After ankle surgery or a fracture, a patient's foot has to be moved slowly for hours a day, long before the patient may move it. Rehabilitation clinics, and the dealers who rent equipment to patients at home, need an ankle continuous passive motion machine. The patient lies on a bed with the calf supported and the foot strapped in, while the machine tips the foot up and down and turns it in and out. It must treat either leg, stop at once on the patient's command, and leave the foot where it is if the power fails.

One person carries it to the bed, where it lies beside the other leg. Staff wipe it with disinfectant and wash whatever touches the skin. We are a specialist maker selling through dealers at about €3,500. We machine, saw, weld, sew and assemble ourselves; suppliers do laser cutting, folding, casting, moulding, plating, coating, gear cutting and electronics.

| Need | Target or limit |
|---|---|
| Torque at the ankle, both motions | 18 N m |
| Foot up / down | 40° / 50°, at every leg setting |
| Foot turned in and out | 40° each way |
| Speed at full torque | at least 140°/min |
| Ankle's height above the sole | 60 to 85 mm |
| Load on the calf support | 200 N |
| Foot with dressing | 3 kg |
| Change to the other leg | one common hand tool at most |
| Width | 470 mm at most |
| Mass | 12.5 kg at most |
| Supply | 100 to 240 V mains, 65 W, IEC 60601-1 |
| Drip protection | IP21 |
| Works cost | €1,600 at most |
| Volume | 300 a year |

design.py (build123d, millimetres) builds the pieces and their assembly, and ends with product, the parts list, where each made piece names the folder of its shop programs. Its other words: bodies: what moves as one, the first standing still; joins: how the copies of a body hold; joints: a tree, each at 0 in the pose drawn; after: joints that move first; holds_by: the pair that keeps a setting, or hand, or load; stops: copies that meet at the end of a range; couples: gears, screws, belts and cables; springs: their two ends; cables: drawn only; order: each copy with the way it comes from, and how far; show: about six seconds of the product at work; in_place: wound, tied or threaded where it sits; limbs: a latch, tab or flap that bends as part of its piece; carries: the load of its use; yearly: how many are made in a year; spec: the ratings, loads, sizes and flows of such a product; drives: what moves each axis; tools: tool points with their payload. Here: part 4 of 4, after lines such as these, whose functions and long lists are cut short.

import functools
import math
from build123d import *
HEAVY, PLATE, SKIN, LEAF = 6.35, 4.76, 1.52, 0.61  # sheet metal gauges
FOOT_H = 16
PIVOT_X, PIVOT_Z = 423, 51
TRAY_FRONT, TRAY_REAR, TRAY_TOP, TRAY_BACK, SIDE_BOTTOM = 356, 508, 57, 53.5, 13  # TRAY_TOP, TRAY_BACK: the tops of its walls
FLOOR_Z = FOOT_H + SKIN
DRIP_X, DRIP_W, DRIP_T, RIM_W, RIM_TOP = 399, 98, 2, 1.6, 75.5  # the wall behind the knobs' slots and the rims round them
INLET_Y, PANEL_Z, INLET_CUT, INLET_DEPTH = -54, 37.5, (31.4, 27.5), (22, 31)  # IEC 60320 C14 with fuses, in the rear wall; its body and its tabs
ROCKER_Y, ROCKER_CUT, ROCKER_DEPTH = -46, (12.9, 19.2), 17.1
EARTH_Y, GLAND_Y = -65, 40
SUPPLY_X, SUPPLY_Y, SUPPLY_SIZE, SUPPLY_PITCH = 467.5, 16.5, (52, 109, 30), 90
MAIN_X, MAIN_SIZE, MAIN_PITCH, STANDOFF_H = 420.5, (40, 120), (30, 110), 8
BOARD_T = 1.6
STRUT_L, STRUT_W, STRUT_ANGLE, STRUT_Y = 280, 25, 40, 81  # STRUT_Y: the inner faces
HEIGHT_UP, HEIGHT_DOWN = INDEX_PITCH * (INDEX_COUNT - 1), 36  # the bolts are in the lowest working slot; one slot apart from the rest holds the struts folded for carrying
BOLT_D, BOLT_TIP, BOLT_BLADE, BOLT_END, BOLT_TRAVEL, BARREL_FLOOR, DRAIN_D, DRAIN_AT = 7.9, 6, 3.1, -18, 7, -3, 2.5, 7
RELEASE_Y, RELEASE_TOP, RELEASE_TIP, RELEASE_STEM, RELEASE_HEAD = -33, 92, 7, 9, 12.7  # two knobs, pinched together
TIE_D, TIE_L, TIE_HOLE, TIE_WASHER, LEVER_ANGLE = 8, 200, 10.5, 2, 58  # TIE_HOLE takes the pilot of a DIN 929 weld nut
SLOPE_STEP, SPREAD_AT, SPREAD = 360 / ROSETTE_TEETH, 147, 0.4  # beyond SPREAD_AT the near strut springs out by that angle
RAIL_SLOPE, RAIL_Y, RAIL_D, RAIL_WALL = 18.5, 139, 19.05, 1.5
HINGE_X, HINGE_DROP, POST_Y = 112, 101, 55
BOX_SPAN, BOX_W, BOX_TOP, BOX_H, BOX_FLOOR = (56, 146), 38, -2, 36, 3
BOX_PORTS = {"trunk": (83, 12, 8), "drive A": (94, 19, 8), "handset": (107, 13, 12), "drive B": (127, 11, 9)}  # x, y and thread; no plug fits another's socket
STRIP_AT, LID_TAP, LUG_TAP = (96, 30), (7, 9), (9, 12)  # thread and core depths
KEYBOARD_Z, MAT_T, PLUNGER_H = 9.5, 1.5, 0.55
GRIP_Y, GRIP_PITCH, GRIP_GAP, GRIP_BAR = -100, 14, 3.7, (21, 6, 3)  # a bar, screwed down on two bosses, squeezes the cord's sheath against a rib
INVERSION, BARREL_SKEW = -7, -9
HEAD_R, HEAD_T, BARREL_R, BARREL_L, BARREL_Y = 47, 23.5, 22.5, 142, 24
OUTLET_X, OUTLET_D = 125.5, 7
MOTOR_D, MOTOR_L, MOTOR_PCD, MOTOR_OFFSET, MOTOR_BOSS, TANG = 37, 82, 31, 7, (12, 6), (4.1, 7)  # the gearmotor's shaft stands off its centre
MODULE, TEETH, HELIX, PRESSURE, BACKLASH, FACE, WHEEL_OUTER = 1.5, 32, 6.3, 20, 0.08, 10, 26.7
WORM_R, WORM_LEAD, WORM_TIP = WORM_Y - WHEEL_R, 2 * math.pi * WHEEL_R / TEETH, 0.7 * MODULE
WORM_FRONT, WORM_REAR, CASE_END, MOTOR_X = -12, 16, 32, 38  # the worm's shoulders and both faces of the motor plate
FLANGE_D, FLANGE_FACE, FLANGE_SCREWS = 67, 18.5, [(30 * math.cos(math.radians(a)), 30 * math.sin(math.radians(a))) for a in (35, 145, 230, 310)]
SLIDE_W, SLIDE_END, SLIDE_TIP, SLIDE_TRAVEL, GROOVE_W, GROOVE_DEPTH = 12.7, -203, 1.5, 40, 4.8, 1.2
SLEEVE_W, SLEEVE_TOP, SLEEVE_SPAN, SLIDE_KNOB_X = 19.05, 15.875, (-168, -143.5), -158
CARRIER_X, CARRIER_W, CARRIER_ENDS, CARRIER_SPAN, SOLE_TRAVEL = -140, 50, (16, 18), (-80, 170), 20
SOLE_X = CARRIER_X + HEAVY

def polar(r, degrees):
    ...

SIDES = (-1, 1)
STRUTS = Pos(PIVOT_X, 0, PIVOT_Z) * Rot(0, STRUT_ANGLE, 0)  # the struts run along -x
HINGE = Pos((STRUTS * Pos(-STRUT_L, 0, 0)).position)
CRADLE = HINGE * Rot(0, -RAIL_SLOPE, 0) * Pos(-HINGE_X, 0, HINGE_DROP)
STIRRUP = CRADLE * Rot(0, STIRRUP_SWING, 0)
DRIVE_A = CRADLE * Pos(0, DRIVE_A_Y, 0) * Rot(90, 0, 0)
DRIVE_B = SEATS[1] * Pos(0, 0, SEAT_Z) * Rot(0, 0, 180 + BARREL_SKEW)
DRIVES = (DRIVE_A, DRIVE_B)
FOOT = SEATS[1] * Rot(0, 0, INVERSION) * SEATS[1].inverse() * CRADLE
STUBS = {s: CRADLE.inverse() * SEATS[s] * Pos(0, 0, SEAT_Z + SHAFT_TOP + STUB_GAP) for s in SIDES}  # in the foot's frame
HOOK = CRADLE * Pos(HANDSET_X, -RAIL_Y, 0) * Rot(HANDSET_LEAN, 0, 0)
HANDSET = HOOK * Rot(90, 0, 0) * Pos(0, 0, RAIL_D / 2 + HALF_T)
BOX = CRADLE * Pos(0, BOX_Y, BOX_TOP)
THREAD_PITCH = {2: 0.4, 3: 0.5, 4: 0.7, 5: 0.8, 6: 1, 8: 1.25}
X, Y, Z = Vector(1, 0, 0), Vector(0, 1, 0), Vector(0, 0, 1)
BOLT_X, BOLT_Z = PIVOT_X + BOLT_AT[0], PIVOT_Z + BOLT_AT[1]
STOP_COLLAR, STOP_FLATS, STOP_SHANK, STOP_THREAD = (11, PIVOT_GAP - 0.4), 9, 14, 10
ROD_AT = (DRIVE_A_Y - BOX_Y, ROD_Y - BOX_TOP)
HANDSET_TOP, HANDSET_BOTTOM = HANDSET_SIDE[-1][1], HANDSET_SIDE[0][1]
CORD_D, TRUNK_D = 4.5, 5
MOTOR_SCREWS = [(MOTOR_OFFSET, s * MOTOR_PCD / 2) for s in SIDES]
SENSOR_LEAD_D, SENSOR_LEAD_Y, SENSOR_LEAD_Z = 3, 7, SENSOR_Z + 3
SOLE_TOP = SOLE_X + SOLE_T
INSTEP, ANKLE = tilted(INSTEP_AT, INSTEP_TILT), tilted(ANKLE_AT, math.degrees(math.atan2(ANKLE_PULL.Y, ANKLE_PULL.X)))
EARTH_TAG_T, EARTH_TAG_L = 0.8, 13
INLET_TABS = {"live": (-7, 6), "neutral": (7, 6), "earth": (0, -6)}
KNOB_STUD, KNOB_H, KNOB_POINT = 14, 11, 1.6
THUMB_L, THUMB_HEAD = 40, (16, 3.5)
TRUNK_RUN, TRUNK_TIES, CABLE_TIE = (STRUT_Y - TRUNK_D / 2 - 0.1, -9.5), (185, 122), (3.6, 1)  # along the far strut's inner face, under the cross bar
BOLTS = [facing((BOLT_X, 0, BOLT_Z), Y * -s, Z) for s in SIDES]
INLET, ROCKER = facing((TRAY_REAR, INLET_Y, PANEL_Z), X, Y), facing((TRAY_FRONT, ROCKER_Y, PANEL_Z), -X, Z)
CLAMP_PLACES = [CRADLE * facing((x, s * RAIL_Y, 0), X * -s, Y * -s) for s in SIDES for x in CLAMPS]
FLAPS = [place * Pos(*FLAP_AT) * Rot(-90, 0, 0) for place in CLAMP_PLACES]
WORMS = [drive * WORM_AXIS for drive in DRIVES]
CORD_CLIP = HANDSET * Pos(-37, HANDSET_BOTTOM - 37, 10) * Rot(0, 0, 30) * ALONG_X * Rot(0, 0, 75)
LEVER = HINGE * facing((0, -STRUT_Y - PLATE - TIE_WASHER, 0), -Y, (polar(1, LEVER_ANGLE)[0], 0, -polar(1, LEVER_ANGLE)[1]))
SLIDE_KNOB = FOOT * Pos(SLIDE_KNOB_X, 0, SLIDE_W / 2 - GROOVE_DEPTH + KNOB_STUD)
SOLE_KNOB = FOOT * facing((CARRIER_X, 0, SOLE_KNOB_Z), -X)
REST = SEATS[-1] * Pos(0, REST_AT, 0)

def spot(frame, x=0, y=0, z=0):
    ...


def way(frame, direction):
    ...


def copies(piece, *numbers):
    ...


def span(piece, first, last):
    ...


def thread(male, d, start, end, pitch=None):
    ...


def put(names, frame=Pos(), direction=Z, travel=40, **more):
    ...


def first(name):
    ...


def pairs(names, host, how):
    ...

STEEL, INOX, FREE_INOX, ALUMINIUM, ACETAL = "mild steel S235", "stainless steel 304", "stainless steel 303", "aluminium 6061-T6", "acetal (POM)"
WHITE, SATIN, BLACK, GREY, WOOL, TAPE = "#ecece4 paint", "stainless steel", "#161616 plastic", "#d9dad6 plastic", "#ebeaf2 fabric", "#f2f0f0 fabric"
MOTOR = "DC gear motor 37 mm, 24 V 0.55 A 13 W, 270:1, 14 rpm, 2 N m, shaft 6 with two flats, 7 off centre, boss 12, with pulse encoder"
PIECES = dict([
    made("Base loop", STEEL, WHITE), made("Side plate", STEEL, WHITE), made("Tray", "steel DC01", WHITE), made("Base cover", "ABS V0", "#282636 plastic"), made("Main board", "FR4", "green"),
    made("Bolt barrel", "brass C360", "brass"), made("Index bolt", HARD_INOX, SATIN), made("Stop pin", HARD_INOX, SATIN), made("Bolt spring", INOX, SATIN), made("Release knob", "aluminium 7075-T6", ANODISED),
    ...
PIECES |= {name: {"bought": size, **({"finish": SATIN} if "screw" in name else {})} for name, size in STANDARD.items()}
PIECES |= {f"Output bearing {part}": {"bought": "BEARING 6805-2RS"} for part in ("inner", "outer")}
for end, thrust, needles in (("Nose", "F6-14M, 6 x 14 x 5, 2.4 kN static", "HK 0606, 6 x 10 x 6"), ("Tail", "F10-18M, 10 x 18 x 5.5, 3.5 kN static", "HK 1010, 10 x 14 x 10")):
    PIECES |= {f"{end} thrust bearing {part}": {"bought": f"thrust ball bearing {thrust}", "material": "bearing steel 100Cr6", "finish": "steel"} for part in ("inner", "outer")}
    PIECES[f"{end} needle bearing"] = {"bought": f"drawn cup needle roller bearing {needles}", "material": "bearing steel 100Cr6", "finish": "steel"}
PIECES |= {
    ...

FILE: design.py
    "Bedding clip": {"bought": "bedding clip with a sleeve for a 4.5 mm cord", "material": INOX, "finish": "nickel"},
    "Blanking plug": {"bought": "push-in plug for a 12 mm hole", "material": "LDPE", "finish": BLACK},
    "Shaft seal": {"bought": "radial shaft seal 25 x 32 x 4, NBR, one lip", "material": "rubber", "finish": "black rubber"},
    "Cover seal": {"bought": "sealing washer 42 x 52 x 3.5, closed-cell EPDM; the cover squeezes it to 2.5", "material": "foam", "finish": "black rubber"},
    "Worm shim": {"bought": "shim ring DIN 988 12 x 18, 0.1 to 0.5 thick", "material": "steel DC01", "finish": "steel"},
    "Output shim": {"bought": "shim ring for a bearing seat of 37, 0.1 to 0.5 thick", "material": "steel DC01", "finish": "steel"},
    "Seat washer": {"bought": "wedge-lock washer pair DIN 25201 for M8, 8.7 x 16.6 x 2.5", "material": "steel C45", "finish": "zinc steel"},
    "Stub screw": {"bought": f"flat knurled thumb screw M4 x {THUMB_L}, head 16", "material": FREE_INOX, "finish": SATIN, "threads": [thread(True, 4, (0, 0, 0), (0, 0, -THUMB_L))]},
    "Strap ring": {"bought": "welded rectangular strap ring 34 mm, 2.5 mm wire", "material": INOX, "finish": "nickel"},
    "Cup washer": {"bought": "washer ISO 7093 3.7 x 11 x 0.8", "material": INOX, "finish": SATIN},
    "Key": {"bought": "parallel key DIN 6885 A 8 x 7 x 14", "material": "steel C45", "finish": "steel"},
    "Gearmotor": {"bought": MOTOR, "finish": "zinc steel", "grams": 320, "threads": [thread(False, 3, (*at, 0), (*at, 6)) for at in MOTOR_SCREWS]},
    "Gearmotor shaft": {"bought": MOTOR, "finish": "steel", "grams": 4},
    "Knob": {"bought": "knurled knob 30 mm, M6 stud with dog point", "material": "PA6", "finish": "#2a2724 plastic", "grams": 14, "threads": [thread(True, 6, (0, 0, 0), (0, 0, KNOB_POINT - KNOB_STUD))]},
    "Guide screw": {"bought": "shoulder screw M4, shoulder 6 x 6.5", "material": INOX, "finish": SATIN, "threads": [thread(True, 4, (0, 0, 0), (0, 0, -6))]},
}
PIECES["Stop pin"]["threads"] = [thread(True, 6, (0, 0, -STOP_SHANK), (0, 0, STOP_THREAD - STOP_SHANK))]


BACK_PLATES = ("Back plate-1", "Seat plate-1")


def drive_fixed(n):
    return [BACK_PLATES[n - 1], *(f"{piece}-{n}" for piece in ("Gear case", "Case lid", "Motor plate", "Sensor board", "Nose thrust bearing outer", "Tail thrust bearing outer", "Nose needle bearing", "Tail needle bearing",
                                                               "Worm shim", "Output shim", "Shaft seal", "Cover seal", "Gearmotor", "Front cover", "Back cover", "Barrel screw", "Outlet grommet")),
            *(name for piece, count in (("Flange screw", 8), ("Sensor screw", 2), ("Output bearing outer", 2), ("Motor plate screw", 2), ("Motor screw", 2), ("Drive cover screw", 4), ("Ridge screw", 2)) for name in share(piece, count, n))]


def share(piece, count, n):
    """The copies that belong to the nth of several like units."""
    return span(piece, count * (n - 1) + 1, count * n)


def drive_output(n):
    return [*(f"{piece}-{n}" for piece in ("Output shaft", "Key", "Worm wheel", "Magnet")), *share("Output bearing inner", 2, n)]


def drive_worm(n):
    return [f"{piece}-{n}" for piece in ("Worm", "Nose thrust bearing inner", "Tail thrust bearing inner", "Gearmotor shaft")]


def drive_joins(n):
    return [*pairs(share("Output bearing inner", 2, n), f"Output shaft-{n}", "press"), [f"Magnet-{n}", f"Output shaft-{n}", "glue"],
            [f"Nose needle bearing-{n}", f"Gear case-{n}", "press"], [f"Tail needle bearing-{n}", f"Motor plate-{n}", "press"], [("Torque rod-1", "Blanking plug-1")[n - 1], f"Gear case-{n}", "press"],
            [f"Shaft seal-{n}", f"Case lid-{n}", "press"]]


def drive_steps(n):
    at = DRIVES[n - 1]
    bearing = lambda name, k: [f"{name} bearing inner-{k}", f"{name} bearing outer-{k}"]
    flange, screws, ridge = share("Flange screw", 8, n), share("Drive cover screw", 4, n), share("Ridge screw", 2, n)
    return [
        {"group": f"output {n}", "steps": [first(f"Output shaft-{n}"), put(bearing("Output", 2 * n - 1), at, -Z, 15), put(f"Key-{n}", at, X, 10), put(f"Worm wheel-{n}", at, Z, 32),
                                           put(bearing("Output", 2 * n), at, Z, 15), put(f"Magnet-{n}", at, -Z, 10)]},
        {"group": f"sensor {n}", "steps": [first(BACK_PLATES[n - 1]), *([put("Seat dowel-1", at, -Z, 15), put("Seat stud-1", at, Z, 40)] if n == 2 else []),
                                           put(f"Sensor board-{n}", at, Z, 15), put(share("Sensor screw", 2, n), at, Z, 15)]},
        {"group": f"motor plate {n}", "steps": [first(f"Motor plate-{n}"), put(f"Tail needle bearing-{n}", at, -X, 12)]},
        {"group": f"drive {n}", "steps": [
            first(f"Gear case-{n}"), put(("Torque rod-1", "Blanking plug-1")[n - 1], at, X, 30), put(f"Nose needle bearing-{n}", at, X, 70), put(bearing("Nose thrust", n), at, X, 65), put(f"@output {n}", at, Z, 30),
            put(f"Worm-{n}", at, X, 70, lead=WORM_LEAD, at=spot(WORMS[n - 1])), put(bearing("Tail thrust", n), at, X, 30), put(f"Worm shim-{n}", at, X, 25), put(f"@motor plate {n}", at, X, 25),
            put(share("Motor plate screw", 2, n), at, X, 20), put([f"Gearmotor-{n}", f"Gearmotor shaft-{n}"], at, X, 30), put(share("Motor screw", 2, n), at, -X, 12),
            put(f"Output shim-{n}", at, Z, 10), put(f"Case lid-{n}", at, Z, 20), put(flange[4:], at, Z, 20), put(f"Shaft seal-{n}", at, Z, 10), put(f"@sensor {n}", at, -Z, 15), put(flange[:4], at, -Z, 20),
            put(f"Back cover-{n}", at, -Z, 55), put([*screws[:2], ridge[0]], at, -Z, 22), put([f"Outlet grommet-{n}", f"Cover seal-{n}"], at, Z, 10), put(f"Front cover-{n}", at, Z, 30),
            put([*screws[2:], ridge[1], f"Barrel screw-{n}"], at, Z, 35)]}]


def clamp_steps(n):
    at, (back, front) = CLAMP_PLACES[n - 1], share("Clamp cheek", 2, n)
    return {"group": f"clamp {n}", "steps": [first(back), put(share("Clamp pin", 2, n), at, Z, 10), put(f"Clamp roller-{n}", at, Z, 40), put(f"Clamp flap-{n}", at, Z, 40), put(front, at, Z, 10)]}


def strut_steps(n):
    out = Y * SIDES[n - 1]
    return [{"group": f"strut {n}", "steps": [first(f"Strut-{n}"), put(("Strut rosette-1", "Weld nut-1")[n - 1], direction=Y, travel=10)]}, put(f"@strut {n}", direction=out, travel=35),
            put(f"Pivot washer-{n}", direction=out, travel=10), put(f"Pivot screw-{n}", direction=out, travel=30), put(f"Pivot nut-{n}", direction=-out, travel=12)]


def both_sides(piece, travel, frame=Pos(), inside=False):
    """One copy from each side, the near one first."""
    return [put(f"{piece}-{n}", frame, Y * (-s if inside else s), travel) for n, s in enumerate(SIDES, 1)]


def cable(d, finish, *points):
    """Through (body, point) pairs; the direction at each follows its neighbours."""
    at = [Vector(*p) for _, p in points]
    ways = [((at[min(k + 1, len(at) - 1)] - p).normalized() if k < len(at) - 1 else Vector()) + ((p - at[k - 1]).normalized() if k else Vector()) for k, p in enumerate(at)]
    return {"d": d, "finish": finish, "through": [[body, [round(v, 2) for v in p], [round(v, 3) for v in w.normalized()]] for (body, _), p, w in zip(points, at, ways)]}


def on(body, frame, *points):
    return [(body, spot(frame, *p)) for p in points]


def coiled(points, r, pitch):
    """Points on a helix round a smooth line."""
    line = Edge.make_spline([Vector(*p) for p in points])
    count, side, out = round(line.length / pitch) * 4, Z, []
    for k in range(count + 1):
        along = line % (k / count)
        side = (side - along * side.dot(along)).normalized()
        c, s = polar(r, 90 * k)
        out.append(tuple(line @ (k / count) + side * c + along.cross(side) * s))
    return out


def drive_leads(n, body):
    at = DRIVES[n - 1]
    sensor = on(body, at, (11, 0, SENSOR_LEAD_Z), (11, 4, SENSOR_LEAD_Z), (15, SENSOR_LEAD_Y, SENSOR_LEAD_Z), (FLANGE_D / 2, SENSOR_LEAD_Y, SENSOR_LEAD_Z), (40, 9, -13.4), (47, 9, -12), (60, 9, -12), (110, 9, -12), (122, 9, -7), (OUTLET_X, 7, 0))
    motor = lambda z: on(body, at, (MOTOR_X + MOTOR_L, BARREL_Y - 3, z), (OUTLET_X - 1, BARREL_Y - 7, z / 2), (OUTLET_X, 7, z / 6))
    return [cable(1, "grey plastic", *sensor), cable(1.2, "red plastic", *motor(6)), cable(1.2, "black plastic", *motor(-6)), cable(1, "grey plastic", *motor(0))]


def box_lead(port):
    x, y, _ = BOX_PORTS[port]
    return on("cradle", BOX, (min(x, STRIP_AT[0] + 15), STRIP_AT[1] - 4.5, -21), (min(x, STRIP_AT[0] + 21), y + 3, -19), (x, y, -25), (x, y, 5 - BOX_H), (x, y, -BOX_H), (x, y, -BOX_H - 20), (x, y, -BOX_H - 42))


CORD = "#dcdcd6 rubber"
LOOSE = STRUTS * Rot(0, -31, 0) * Pos(-PIVOT_X, 0, -PIVOT_Z)  # the coil and the slack loop are laid out with the struts at 31 degrees, and turn with them
COIL_LINE = [(166, 164, 200), (140, 155, 163), (98, 128, 110), (64, 80, 75), (58, 27, 68), (79, -16, 75), (106, -52, 71), (140, -100, 73), (162, -131, 82), (169, -156, 108)]
SLACK_LOOP = [(197, 150, 150), (195, 112, 95), (211, 79, 65), (220, 33, 45), (201, -5, 35), (158, -44, 28), (120, -50, 25), (83, -40, 25), (60, -3, 27), (60, 52, 32)]
SERVICE_LOOP = [(362, -30, 124), (350, -48, 116), (332, -52, 96), (316, -36, 72), (306, -6, 53), (304, 20, 42), (314, 36, 38)]
HEIGHT_ENDS = [-HEIGHT_DOWN, HEIGHT_UP]
TORQUE, BALL_OF_FOOT = 18, 140  # what the ankle gets about either axis, and the arm of that
RATINGS = {"flexion": (TORQUE + 8.5, 30), "inversion": (TORQUE + 3.5, 25)}  # rated and peak; each drive also lifts the foot and all else that it swings
BOARD_TOP = FOOT_H + STANDOFF_H + BOARD_T
TABS = {name: spot(INLET, *at, -INLET_DEPTH[1]) for name, at in INLET_TABS.items()}
SUPPLY_IN, SUPPLY_OUT, TERMINAL_Z = SUPPLY_Y - 49, SUPPLY_Y + 49, FLOOR_Z + 19
UNLOCKED = {"lever": 360, "spread": SPREAD}

product = {
    "name": "Two-motor ankle passive motion machine",
    "yearly": 300,
    "pieces": PIECES,
    "bodies": {
        "base": ["Base loop-1"],
        **{f"index bolt {n}": [f"{piece}-{n}" for piece in ("Index bolt", "Release knob", "Release screw")] for n in (1, 2)},
        "struts": ["Strut-1", "Strut-2", "Cross bar-1", *span("Cross bar screw", 1, 2), *span("Cable tie", 1, 2), "Weld nut-1", "Tie washer-1", "Strut rosette-1"],
        "lever": ["Clamp lever-1", "Tie rod-1"],
        "cradle": [
            *(name for piece in ("Cross tube", "Lug", "Sighting pin", "Pin ring", "Screw eye", "Chain", "Calf shell", "Calf pad", "Junction box", "Box lid", "Terminal strip", "Strip screw", "Handset connector",
                                 "Torque rod", "Handset front", "Handset back", "Handset board", "Display", "Keypad", "Window", "Card socket", "Cord grommet", "Handset clip", "Bedding clip",
                                 "Tube rosette", "Friction disc", "Friction lining", "Cable boot", "Drive connector", "Inversion connector", "Cord clamp") for name in copies(piece)),
            *(name for piece in ("Post", "Rail", "Rail plug", "Ball end", "Ankle bush", "Rail pin", "Calf strap", "Cord clamp screw", "Lug screw") for name in span(piece, 1, 2)),
            *(name for piece in ("Clamp roller", "Strap toggle", "Box screw", "Handset screw", "Clip screw") for name in span(piece, 1, 4)), *span("Keyboard screw", 1, 6), *span("Clamp cheek", 1, 8), *span("Clamp pin", 1, 8), *span("Cheek pin", 1, 8), *drive_fixed(1)],
        **{f"flap {n}": [f"Clamp flap-{n}"] for n in range(1, 5)},
        "worm A": drive_worm(1),
        "stirrup": ["Stirrup-1", "Idler hub-1", "Drive hub-1", "Hub screw-1", "Rest block-1", "Rest screw-1", "Rest screw-2", "Seat stud-1", "Seat washer-1", "Seat nut-1", "Seat dowel-1", "Blanking plug-1", *drive_output(1), *drive_fixed(2)],
        "worm B": drive_worm(2),
        "foot bracket": ["Foot bracket-1", "Stub-1", "Stub-2", "Stub screw-1", "Sleeve-1", *drive_output(2)],
        "slide knob": ["Knob-1"],
        "carrier": ["Carrier-1", "Slide bar-1"],
        "foot plate": ["Foot plate-1", "Knob insert-1", "Guide insert-1", "Guide screw-1", "Heel cup-1", *span("Cup screw", 1, 3), *span("Cup washer", 1, 2), "Foot wrap-1", "Heel pad-1", "Foot strap-1", "Instep pad-1",
                       "Instep guard-1", "Sole strap-1", "Strap tab-1", "Insole-1", *span("Strap ring", 1, 2), *span("Ring loop", 1, 2), "Ankle strap-1", "Ankle cuff-1", "Cuff cover-1"],
        "sole knob": ["Knob-2"],
    },
    "joins": [
        # TIG welds on the base, the cradle, the stirrup, the foot bracket and the carrier
        *pairs(span("Side plate", 1, 2), "Base loop-1", "weld"), *pairs(span("Side plate", 1, 2), "Tray-1", "weld"), *pairs(span("Post", 1, 2), "Cross tube-1", "weld"),
        ["Post-1", "Rail-1", "weld"], ["Post-2", "Rail-2", "weld"], ["Lug-1", "Rail-2", "weld"], *pairs(["Idler hub-1", "Drive hub-1"], "Stirrup-1", "weld"),
        *pairs(["Stub-1", "Stub-2", "Sleeve-1"], "Foot bracket-1", "weld"), ["Slide bar-1", "Carrier-1", "weld"], ["Weld nut-1", "Strut-2", "weld"],
        # the rosettes are silver brazed by torch
        ["Tube rosette-1", "Cross tube-1", "solder"], ["Strut rosette-1", "Strut-1", "solder"],
        *pairs(span("Standoff", 1, 4), "Tray-1", "press"), *pairs(["Mains inlet-1", "Rocker switch-1"], "Tray-1", "snap"), *pairs(span("Cover insert", 1, 4), "Base cover-1", "press"), *pairs(span("Side plate", 1, 2), "Bolt barrel-1", "press"),
        *([f"{a}-{n}", f"{b}-{n}", "press"] for n in (1, 2) for a, b in (("Rail plug", "Rail"), ("Ankle bush", "Ball end"), ("Rail pin", "Ball end"), ("Rail pin", "Rail"))),
        ["Friction disc-1", "Cross tube-1", "press"], ["Friction lining-1", "Friction disc-1", "glue"],
        *([f"Cheek pin-{n}", host, "press"] for n in range(1, 9) for host in (f"Clamp cheek-{n}", f"Rail-{(n + 3) // 4}")),
        *([pin, cheek, "press"] for n in range(1, 5) for pin in share("Clamp pin", 2, n) for cheek in share("Clamp cheek", 2, n)),
        ["Pin ring-1", "Sighting pin-1", "linked"], ["Chain-1", "Pin ring-1", "linked"], ["Chain-1", "Screw eye-1", "linked"],
        *pairs([*span("Calf strap", 1, 2), "Calf pad-1"], "Calf shell-1", "glue"), *pairs(["Foot wrap-1", "Foot strap-1"], "Foot plate-1", "glue"),
        ["Heel pad-1", "Foot wrap-1", "glue"], ["Instep pad-1", "Foot strap-1", "glue"], *pairs(["Ankle cuff-1", "Cuff cover-1"], "Ankle strap-1", "glue"), ["Insole-1", "Foot wrap-1", "glue"], ["Strap tab-1", "Sole strap-1", "glue"],
        *pairs(["Instep guard-1", "Sole strap-1", "Strap tab-1"], "Foot strap-1", "sew"),
        # the ring loops and the ankle strap's ends are wound round the rings' bars, and the cable ties round the far strut and the trunk cable
        *([webbing, f"Strap ring-{n}", "tie"] for n in (1, 2) for webbing in ("Ankle strap-1", f"Ring loop-{n}")), *pairs(span("Cable tie", 1, 2), "Strut-2", "tie"),
        *([toggle, f"Calf strap-{n}", "sew"] for n in (1, 2) for toggle in share("Strap toggle", 2, n)),
        ["Window-1", "Handset front-1", "glue"], ["Display-1", "Handset board-1", "glue"], ["Card socket-1", "Handset back-1", "glue"],
        ["Handset clip-1", "Rail-1", "snap"], ["Seat dowel-1", "Seat plate-1", "press"], *pairs(["Knob insert-1", "Guide insert-1"], "Foot plate-1", "press"), *drive_joins(1), *drive_joins(2),
    ],
    "joints": [
        *({"name": f"release {n}", "type": "slide", "on": "base", "moves": f"index bolt {n}", "at": spot(at, z=RELEASE_Y), "axis": way(at, Z), "range": [0, BOLT_TRAVEL]} for n, at in enumerate(BOLTS, 1)),
        {"name": "height", "type": "hinge", "on": "base", "moves": "struts", "at": spot(STRUTS), "axis": [0, 1, 0], "range": HEIGHT_ENDS,
         "after": {"release 1": BOLT_TRAVEL, "release 2": BOLT_TRAVEL, **UNLOCKED, "slope": -7 * SLOPE_STEP, "flexion": -25}, "holds_by": ["Index bolt-1", "Strut-1"]},
        {"name": "lever", "type": "screw", "on": "struts", "moves": "lever", "at": spot(LEVER), "axis": [0, -1, 0], "pitch": THREAD_PITCH[TIE_D], "range": [0, 360]},
        # The rosettes' teeth hold the slope: 40 N m presses their flanks with 25 MPa, and pulls the tie rod with 2.2 kN at most, so a light hand on the lever will do.
        # With the lever a turn back they click over each other, and the near strut springs aside.
        {"name": "slope", "type": "hinge", "on": "struts", "moves": "cradle", "at": spot(HINGE), "axis": [0, -1, 0], "range": [-8 * SLOPE_STEP, 0], "after": UNLOCKED, "holds_by": ["Tube rosette-1", "Strut rosette-1"]},
        *({"name": f"flap {n}", "type": "hinge", "on": "cradle", "moves": f"flap {n}", "at": spot(at), "axis": way(at, Y), "range": [0, 180], "holds_by": [f"Clamp flap-{n}", f"Calf strap-{2 - n % 2}"]} for n, at in enumerate(FLAPS, 1)),
        # Plantar flexion is positive. The whole range clears the floor in every working slot and slope.
        {"name": "flexion", "type": "hinge", "on": "cradle", "moves": "stirrup", "at": spot(CRADLE), "axis": way(DRIVE_A, Z), "range": [-40, 60]},
        {"name": "worm A", "type": "hinge", "on": "cradle", "moves": "worm A", "at": spot(WORMS[0]), "axis": way(WORMS[0], Z)},
        {"name": "inversion", "type": "hinge", "on": "stirrup", "moves": "foot bracket", "at": spot(DRIVE_B), "axis": way(DRIVE_B, Z), "range": [-40 - INVERSION, 40 - INVERSION]},
        {"name": "worm B", "type": "hinge", "on": "stirrup", "moves": "worm B", "at": spot(WORMS[1]), "axis": way(WORMS[1], Z)},
        {"name": "slide knob", "type": "screw", "on": "foot bracket", "moves": "slide knob", "at": spot(SLIDE_KNOB), "axis": way(SLIDE_KNOB, Z), "pitch": 1, "range": [0, 120]},
        {"name": "ankle height", "type": "slide", "on": "foot bracket", "moves": "carrier", "at": spot(FOOT, SLIDE_KNOB_X), "axis": way(FOOT, X), "range": [0, SLIDE_TRAVEL], "after": {"slide knob": 120},
         "holds_by": ["Knob-1", "Slide bar-1"]},
        {"name": "heel depth", "type": "slide", "on": "carrier", "moves": "foot plate", "at": spot(FOOT, SOLE_X), "axis": way(FOOT, Z), "range": [-SOLE_TRAVEL, SOLE_TRAVEL], "after": {"sole knob": 120},
         "holds_by": ["Knob-2", "Carrier-1"]},
        {"name": "sole knob", "type": "screw", "on": "foot plate", "moves": "sole knob", "at": spot(SOLE_KNOB), "axis": way(SOLE_KNOB, Z), "pitch": 1, "range": [0, 120]},
    ],
    "limbs": [{"name": "spread", "of": "Strut-1", "box": [[-STRUT_L - 2 * STRUT_W, -STRUT_W, -1], [-SPREAD_AT, STRUT_W, PLATE + 1]], "at": spot(STRUTS, -SPREAD_AT, -STRUT_Y - PLATE / 2), "axis": way(STRUTS, Z),
               "range": [0, SPREAD], "after": {"lever": 360}, "with": ["Strut rosette-1", "Tie washer-1"]}],
    "stops": [
        *({"joint": f"release {n}", "at": at, "between": [f"Release knob-{n}", "Bolt barrel-1"]} for n in (1, 2) for at in (0, BOLT_TRAVEL)),
        *({"joint": "height", "at": at, "between": ["Strut-1", "Stop pin-1"]} for at in HEIGHT_ENDS),
        {"joint": "slope", "at": 0, "between": ["Strut-2", "Post-2"]},
        *({"joint": "ankle height", "at": at, "between": ["Knob-1", "Slide bar-1"]} for at in (0, SLIDE_TRAVEL)),
        *({"joint": "heel depth", "at": s * SOLE_TRAVEL, "between": ["Guide screw-1", "Carrier-1"]} for s in SIDES),
    ],
    "couples": [{"follows": f"worm {letter}", "drive": joint, "ratio": TEETH, "between": [f"Worm-{n}", f"Worm wheel-{n}"]} for n, letter, joint in ((1, "A", "flexion"), (2, "B", "inversion"))],
    # 2 N m at 14 rpm through a 32:1 worm of 42% efficiency: 27 N m at 157 degrees a minute; each bridge's current limit sets its drive's peak.
    # Drive A's teeth carry 1100 N rated and 1240 N peak: 410 and 440 MPa on the throated flanks, of the 480 that DIN 3996 gives bronze at this slow sliding. The thrust bearings take the same force.
    # The lead angle of 6.3 degrees lies under the 8 of friction, so the foot stays where it is without power.
    "drives": [{"joint": joint, "by": [f"Gearmotor-{n}", f"Gearmotor shaft-{n}"], "rated": RATINGS[joint][0], "peak": RATINGS[joint][1], "speed": 2.6, "brake": False} for n, joint in ((1, "flexion"), (2, "inversion"))],
    "tools": [{"on": "Foot plate-1", "at": spot(FOOT, SOLE_TOP + 40, 0, 50), "payload_kg": 3}],  # a heavy foot with its dressing; the calf shell carries the leg
    "carries": [{"on": ["Calf shell-1"], "newtons": 200}],
    "springs": [{"copy": f"Bolt spring-{n}", "from": [f"index bolt {n}", spot(at, z=BOLT_END)], "to": ["base", spot(at, z=BARREL_FLOOR)]} for n, at in enumerate(BOLTS, 1)],
    # Mains, 100-240 V 0.8 A: inlet with fuses -> power supply, both at the rear behind the drip wall; the mains cord's plug is the disconnector. Earth pin -> earth tag on the tray's stud, which is masked from the paint.
    # 24 V 2.7 A: power supply -> rocker switch -> main board J1 -> fuse F1, 2 A -> soft start Q2 -> relay K1 -> bridges U3 and U4, limited to 0.6 and 0.5 A -> J2 -> trunk cable -> terminal strip
    # -> M8 plug -> gearmotor A, and M9 plug -> gearmotor B.
    # 5 V 0.5 A: regulator U1 -> controller U2, and by J3 and the trunk cable -> both sensor boards, both pulse encoders and the handset.
    # Angle signals and encoder pulses return by J3, and the shunts' voltages tell U2 when to reverse on load; the handset talks over a serial pair in the coiled cable.
    # Stop: the handset's stop key, pulling its plug, or U2 drops the RUN line, and K1 and Q2 each cut both motors; both controllers read the line, and only the start key raises it again.
    # K1 closes without current, before Q2 ramps up. U2 reads the voltage behind each, and won't start if either has failed shut.
    "cables": [
        cable(2, "brown plastic", *on("base", Pos(), TABS["live"], (464, -60, 43.5), (455, -50, 43.5), (454, -39, 42), (454, SUPPLY_IN, TERMINAL_Z))),
        cable(2, "blue plastic", *on("base", Pos(), TABS["neutral"], (468, -46.5, 43.5), (463, -40, 42.5), (462, SUPPLY_IN, TERMINAL_Z))),
        cable(2, "#9bbf30 plastic", *on("base", Pos(), TABS["earth"], (466, -56, 30), (452, -66, 23), (440, -69, 20.5), (392, -69.8, 20), (374, -69.8, 20), (366, -69, 20), (TRAY_FRONT + 6.4, EARTH_Y, PANEL_Z - EARTH_TAG_L))),
        cable(2, "red plastic", *on("base", Pos(), (460, SUPPLY_OUT, TERMINAL_Z), (452, 66, 45), (440, 58, 50), (437, 0, 50), (430, -42, 49), (410, -53, 47), (DRIP_X, -53, 42), (BOLT_X, -52, 40.5), (379, -48, 41), spot(ROCKER, 3.5, 0, -ROCKER_DEPTH))),
        cable(2, "red plastic", *on("base", Pos(), spot(ROCKER, -3.5, 0, -ROCKER_DEPTH), (379, -48, 34.5), (BOLT_X, -54, 36), (DRIP_X, -57, 39), (410, -56, 44), (428, -44, 45), (434, 0, 46), (434.5, 32, 44), (434.5, 40, BOARD_TOP + 9))),
        cable(2, "black plastic", *on("base", Pos(), (450, SUPPLY_OUT, TERMINAL_Z), (444, 64, 42), (437, 56, 43), (434.5, 45, BOARD_TOP + 9))),
        cable(TRUNK_D, CORD, *box_lead("trunk"), *on("cradle", CRADLE, (87, 154, -96), (HINGE_X - 12, 137, -HINGE_DROP - 1), (HINGE_X, 116, -HINGE_DROP)),
              *on("struts", STRUTS, (18 - STRUT_L, 102, -5), (-240, 90, -18), (-218, 77, -18), (-202, 77, -12), *((along - at, *TRUNK_RUN) for at in TRUNK_TIES for along in (-4, 4)), (-103, 73, -11), (-90, 58, -14), (-86, 38, -15)),
              *on("base", Pos(), *SERVICE_LOOP, (TRAY_FRONT - 22, GLAND_Y, PANEL_Z), (TRAY_FRONT + 9, GLAND_Y, PANEL_Z), (377, GLAND_Y + 4, PANEL_Z), (BOLT_X, 52, PANEL_Z),
                  (DRIP_X, 54, 41), (405, 44, 45), (405, GLAND_Y - 12, BOARD_TOP + 12))),
        cable(3, "grey plastic", *on("base", Pos(), (405, GLAND_Y - 12, BOARD_TOP + 12), (405, 20, BOARD_TOP + 14), (404.5, 10, BOARD_TOP + 13), (404.5, 2, BOARD_TOP + 8))),  # the trunk's signal cores
        cable(4.5, CORD, *box_lead("drive A"), *on("cradle", BOX, (98, 21, -94), (110, 24, -101), (122, 25, -92), (OUTLET_X, 25, -70), (OUTLET_X, ROD_AT[0], -BOX_H)),
              *on("cradle", DRIVE_A, (OUTLET_X, -4, 0), (OUTLET_X, 7, 0))),
        cable(4.5, CORD, *box_lead("drive B"), *on("cradle", LOOSE, *SLACK_LOOP[:5]), *on("stirrup", LOOSE, *SLACK_LOOP[5:]), *on("stirrup", STIRRUP, (60, 110, -185), (25, 150, -165), (-22, 148, -172)),
              *on("stirrup", DRIVE_B, (68, -42, -17), (108, -24, -6), (OUTLET_X - 3, -12, -1), (OUTLET_X, -4, 0), (OUTLET_X, 7, 0))),
        cable(CORD_D, CORD, *box_lead("handset"), *on("cradle", LOOSE, *coiled(COIL_LINE, 6.5, 5.2), (160, -155, 125), (183, -143, 122)),
              *on("cradle", CORD_CLIP, (0, 0, -8), (0, 0, 0), (0, 0, 8)), *on("cradle", HANDSET, (-11, HANDSET_BOTTOM - 26, 3), (0, HANDSET_BOTTOM - 12, 0), (0, HANDSET_BOTTOM + 8, 0), (0, GRIP_Y, 0), (0, GRIP_Y + 8, 0), (0, -75, 1), (0, -60, KEYBOARD_Z - 4))),
        cable(1, "grey plastic", *on("cradle", HANDSET, (0, HANDSET_TOP - 38, 0), (0, HANDSET_TOP - 36, 2.5), (0, HANDSET_TOP - 29, KEYBOARD_Z - 5), (0, HANDSET_TOP - 27, KEYBOARD_Z))),
        *drive_leads(1, "cradle"), *drive_leads(2, "stirrup"),
    ],
    "order": [
        {"group": "housing", "steps": [first("Side plate-1"), put("Bolt barrel-1", direction=Y, travel=12), put("Side plate-2", direction=Y, travel=12), put("Tray-1", direction=-Z, travel=50)]},
        first("Base loop-1"), put("@housing", travel=40), put(span("Standoff", 1, 4), direction=-Z, travel=12),
        put(span("Foot", 1, 7), direction=-Z, travel=10), put(span("Foot screw", 1, 7), direction=-Z, travel=25),
        put("Earth screw-1", direction=-X, travel=15), *(put(name, direction=X, travel=12) for name in ("Earth nut-1", "Earth tag-1", "Earth nut-2")),
        put("Mains inlet-1", direction=X, travel=35), put("Rocker switch-1", direction=-X, travel=22), put("Gland-1", direction=-X, travel=15), put("Gland nut-1", direction=X, travel=12),
        put("Power supply-1", travel=60), put(span("Supply screw", 1, 2), direction=-Z, travel=10), put("Main board-1", travel=60), put(span("Board screw", 1, 4), travel=50),
        *both_sides("Bolt spring", 80), *both_sides("Index bolt", 65), *both_sides("Stop pin", 18), *both_sides("Stop nut", 12, inside=True),
        *both_sides("Pivot bush", 10), *strut_steps(2), put("Cross bar-1", direction=-Y, travel=10), put("Cross bar screw-2", direction=Y, travel=20), put("Tie rod-1", direction=-Y, travel=20),
        *(clamp_steps(n) for n in range(1, 5)),
        *({"group": f"ball {n}", "steps": [first(f"Ball end-{n}"), put(f"Ankle bush-{n}", direction=Y * -s, travel=22)]} for n, s in enumerate(SIDES, 1)),
        {"group": "stirrup", "steps": [first("Stirrup-1"), put("Idler hub-1", direction=-Y, travel=10), put("Drive hub-1", direction=Y, travel=10), put("Rest block-1", REST, Z, 10), put(span("Rest screw", 1, 2), REST, Z, 12),
                                       put("@ball 1", direction=-Y, travel=25), put("@ball 2", direction=Y, travel=48)]},
        {"group": "box", "steps": [first("Junction box-1"), put("Terminal strip-1", BOX, Z, 40), put("Strip screw-1", BOX, Z, 40), *(put(f"{piece}-1", BOX, -Z, 10) for piece in ("Cable boot", "Drive connector", "Handset connector", "Inversion connector")),
                                   put("Box lid-1", BOX, Z, 10), put(span("Box screw", 1, 4), BOX, Z, 10)]},
        *drive_steps(1), *drive_steps(2),
        {"group": "cradle", "steps": [
            first("Cross tube-1"), put("Tube rosette-1", direction=-Y, travel=15), put(span("Post", 1, 2), CRADLE, Z, 30), *(put(f"Rail-{n}", CRADLE, Vector(0, s * (RAIL_Y - POST_Y), HINGE_DROP).normalized(), 20) for n, s in enumerate(SIDES, 1)),
            put("Lug-1", direction=Y, travel=10), put("Friction disc-1", direction=Y, travel=15), put("Friction lining-1", direction=Y, travel=10), *(put(f"@clamp {n}", CRADLE, X, 170) for n in range(1, 5)),
            *(put(share("Cheek pin", 4, n), direction=Y * s, travel=30) for n, s in enumerate(SIDES, 1)), put(span("Rail plug", 1, 2), CRADLE, X, 15)]},
        put("@cradle", direction=-Y, travel=TIE_L), *strut_steps(1), put("Cross bar screw-1", direction=-Y, travel=20), put("Tie washer-1", direction=-Y, travel=30), put("Clamp lever-1", direction=-Y, travel=25),
        {"group": "base cover", "steps": [first("Base cover-1"), put(span("Cover insert", 1, 4), direction=-Z, travel=12)]},
        put("@base cover", travel=70), put(span("Base cover screw", 1, 4), direction=-Z, travel=12), put(span("Release knob", 1, 2), travel=40), put(span("Release screw", 1, 2), travel=44),
        put("@stirrup", CRADLE, -X, 25), *both_sides("Rail pin", 22), put("@box", direction=Y, travel=10), put(span("Lug screw", 1, 2), direction=-Y, travel=20),
        put("@drive 1", direction=Y, travel=45), put("Hub screw-1", direction=-Y, travel=64), put("@drive 2", DRIVE_B, Z, 24), put("Seat washer-1", DRIVE_B, -Z, 18), put("Seat nut-1", DRIVE_B, -Z, 18),

        {"group": "foot bracket", "steps": [first("Foot bracket-1"), *(put(f"Stub-{n}", FOOT * STUBS[s], -Z, 10) for n, s in enumerate(SIDES, 1)), put("Sleeve-1", FOOT, Z, 15)]},
        put("@foot bracket", DRIVE_B, Z, 24), put("Stub screw-1", DRIVE_B, Z, 44),
        {"group": "carrier", "steps": [first("Carrier-1"), put("Slide bar-1", FOOT, -X, 10)]},
        *({"group": f"ring {n}", "steps": [first(f"Strap ring-{n}"), {"put": [f"Ring loop-{n}"], "in_place": "threaded"}]} for n in (1, 2)),
        {"group": "foot plate", "steps": [
            first("Foot plate-1"), put(["Knob insert-1", "Guide insert-1"], FOOT, -X, 12), put("Heel cup-1", FOOT, -Z, 110), put("Cup screw-3", FOOT, -Z, 20),
            *(put(f"@ring {n}", FOOT, Y * s, 10) for n, s in enumerate(SIDES, 1)), *both_sides("Cup washer", 10, FOOT), *both_sides("Cup screw", 20, FOOT),
            put("@carrier", FOOT, -X, 10), put(["Guide screw-1", "Knob-2"], FOOT, -X, 15)]},
        put("@foot plate", FOOT, X, 65), put("Knob-1", FOOT, Z, 14), put("Heel pad-1", FOOT, X, 100),
        put("Foot wrap-1", FOOT, X, 125), put("Insole-1", FOOT, X, 60),
        {"group": "foot strap", "steps": [first("Foot strap-1"), put("Instep pad-1", FOOT * INSTEP, -Y, 20), put("Instep guard-1", FOOT * INSTEP, Y, 20)]}, put("@foot strap", FOOT, X, 70),
        {"put": ["Sole strap-1"], "in_place": "wound"}, {"put": ["Strap tab-1"], "in_place": "wound"},
        {"put": ["Ankle strap-1"], "in_place": "threaded"}, put("Ankle cuff-1", FOOT * ANKLE, Z, 70), put("Cuff cover-1", FOOT * ANKLE, Y, 60),
        {"put": span("Calf strap", 1, 2), "in_place": "threaded"}, put(span("Strap toggle", 1, 4), CRADLE, X, 35), put("Calf shell-1", CRADLE, Z, 100), put("Calf pad-1", CRADLE, Z, 100),
        {"group": "handset front", "steps": [first("Handset front-1"), put("Window-1", HANDSET, Z, 10)]},
        {"group": "handset", "steps": [
            first("Handset back-1"), put("Handset clip-1", HANDSET, -Z, 10), put(span("Clip screw", 1, 4), HANDSET, -Z, 12), put(["Card socket-1", "Cord grommet-1"], HANDSET, Z, 15),
            put("Cord clamp-1", HANDSET, Z, 10), put(span("Cord clamp screw", 1, 2), HANDSET, Z, 12), put("Handset board-1", HANDSET, Z, 10),
            put(span("Keyboard screw", 1, 6), HANDSET, Z, 10), put(["Display-1", "Keypad-1"], HANDSET, Z, 10), put("@handset front", HANDSET, Z, 25), put(span("Handset screw", 1, 4), HANDSET, -Z, 30)]},
        put("@handset", HOOK, Z, 30), put("Screw eye-1", direction=-Y, travel=10), put("Sighting pin-1", direction=-Y, travel=40),
        {"put": ["Pin ring-1"], "in_place": "opened"}, {"put": ["Chain-1"], "in_place": "opened"}, put("Bedding clip-1", direction=-Y, travel=20), {"put": span("Cable tie", 1, 2), "in_place": "tied"},
    ],
    "show": [
        {"move": {"lever": 360}, "seconds": 0.4}, {"move": {"spread": SPREAD}, "seconds": 0.1}, {"move": {"slope": -2 * SLOPE_STEP}, "seconds": 0.6}, {"move": {"spread": 0}, "seconds": 0.1}, {"move": {"lever": 0}, "seconds": 0.4},
        {"move": {"flexion": -35}, "seconds": 1}, {"move": {"flexion": 50}, "seconds": 1.6}, {"move": {"flexion": 0, "inversion": 35}, "seconds": 1},
        {"move": {"inversion": -25}, "seconds": 1.3}, {"move": {"flexion": -20, "inversion": 20}, "seconds": 1}, {"move": {"flexion": 0, "inversion": 0}, "seconds": 0.8},
    ],
    "spec": {"grams": 11000, "size": [None, 420, None], "volts": 230, "watts": 65, "ip": 21,
             "loads": [*({"joint": joint, "newton_metres": rated} for joint, (rated, _) in RATINGS.items()),
                       {"on": "Foot plate-1", "newtons": round(TORQUE * 1000 / BALL_OF_FOOT), "way": way(FOOT, -X), "at": spot(FOOT, SOLE_TOP, 0, BALL_OF_FOOT)}]},
}
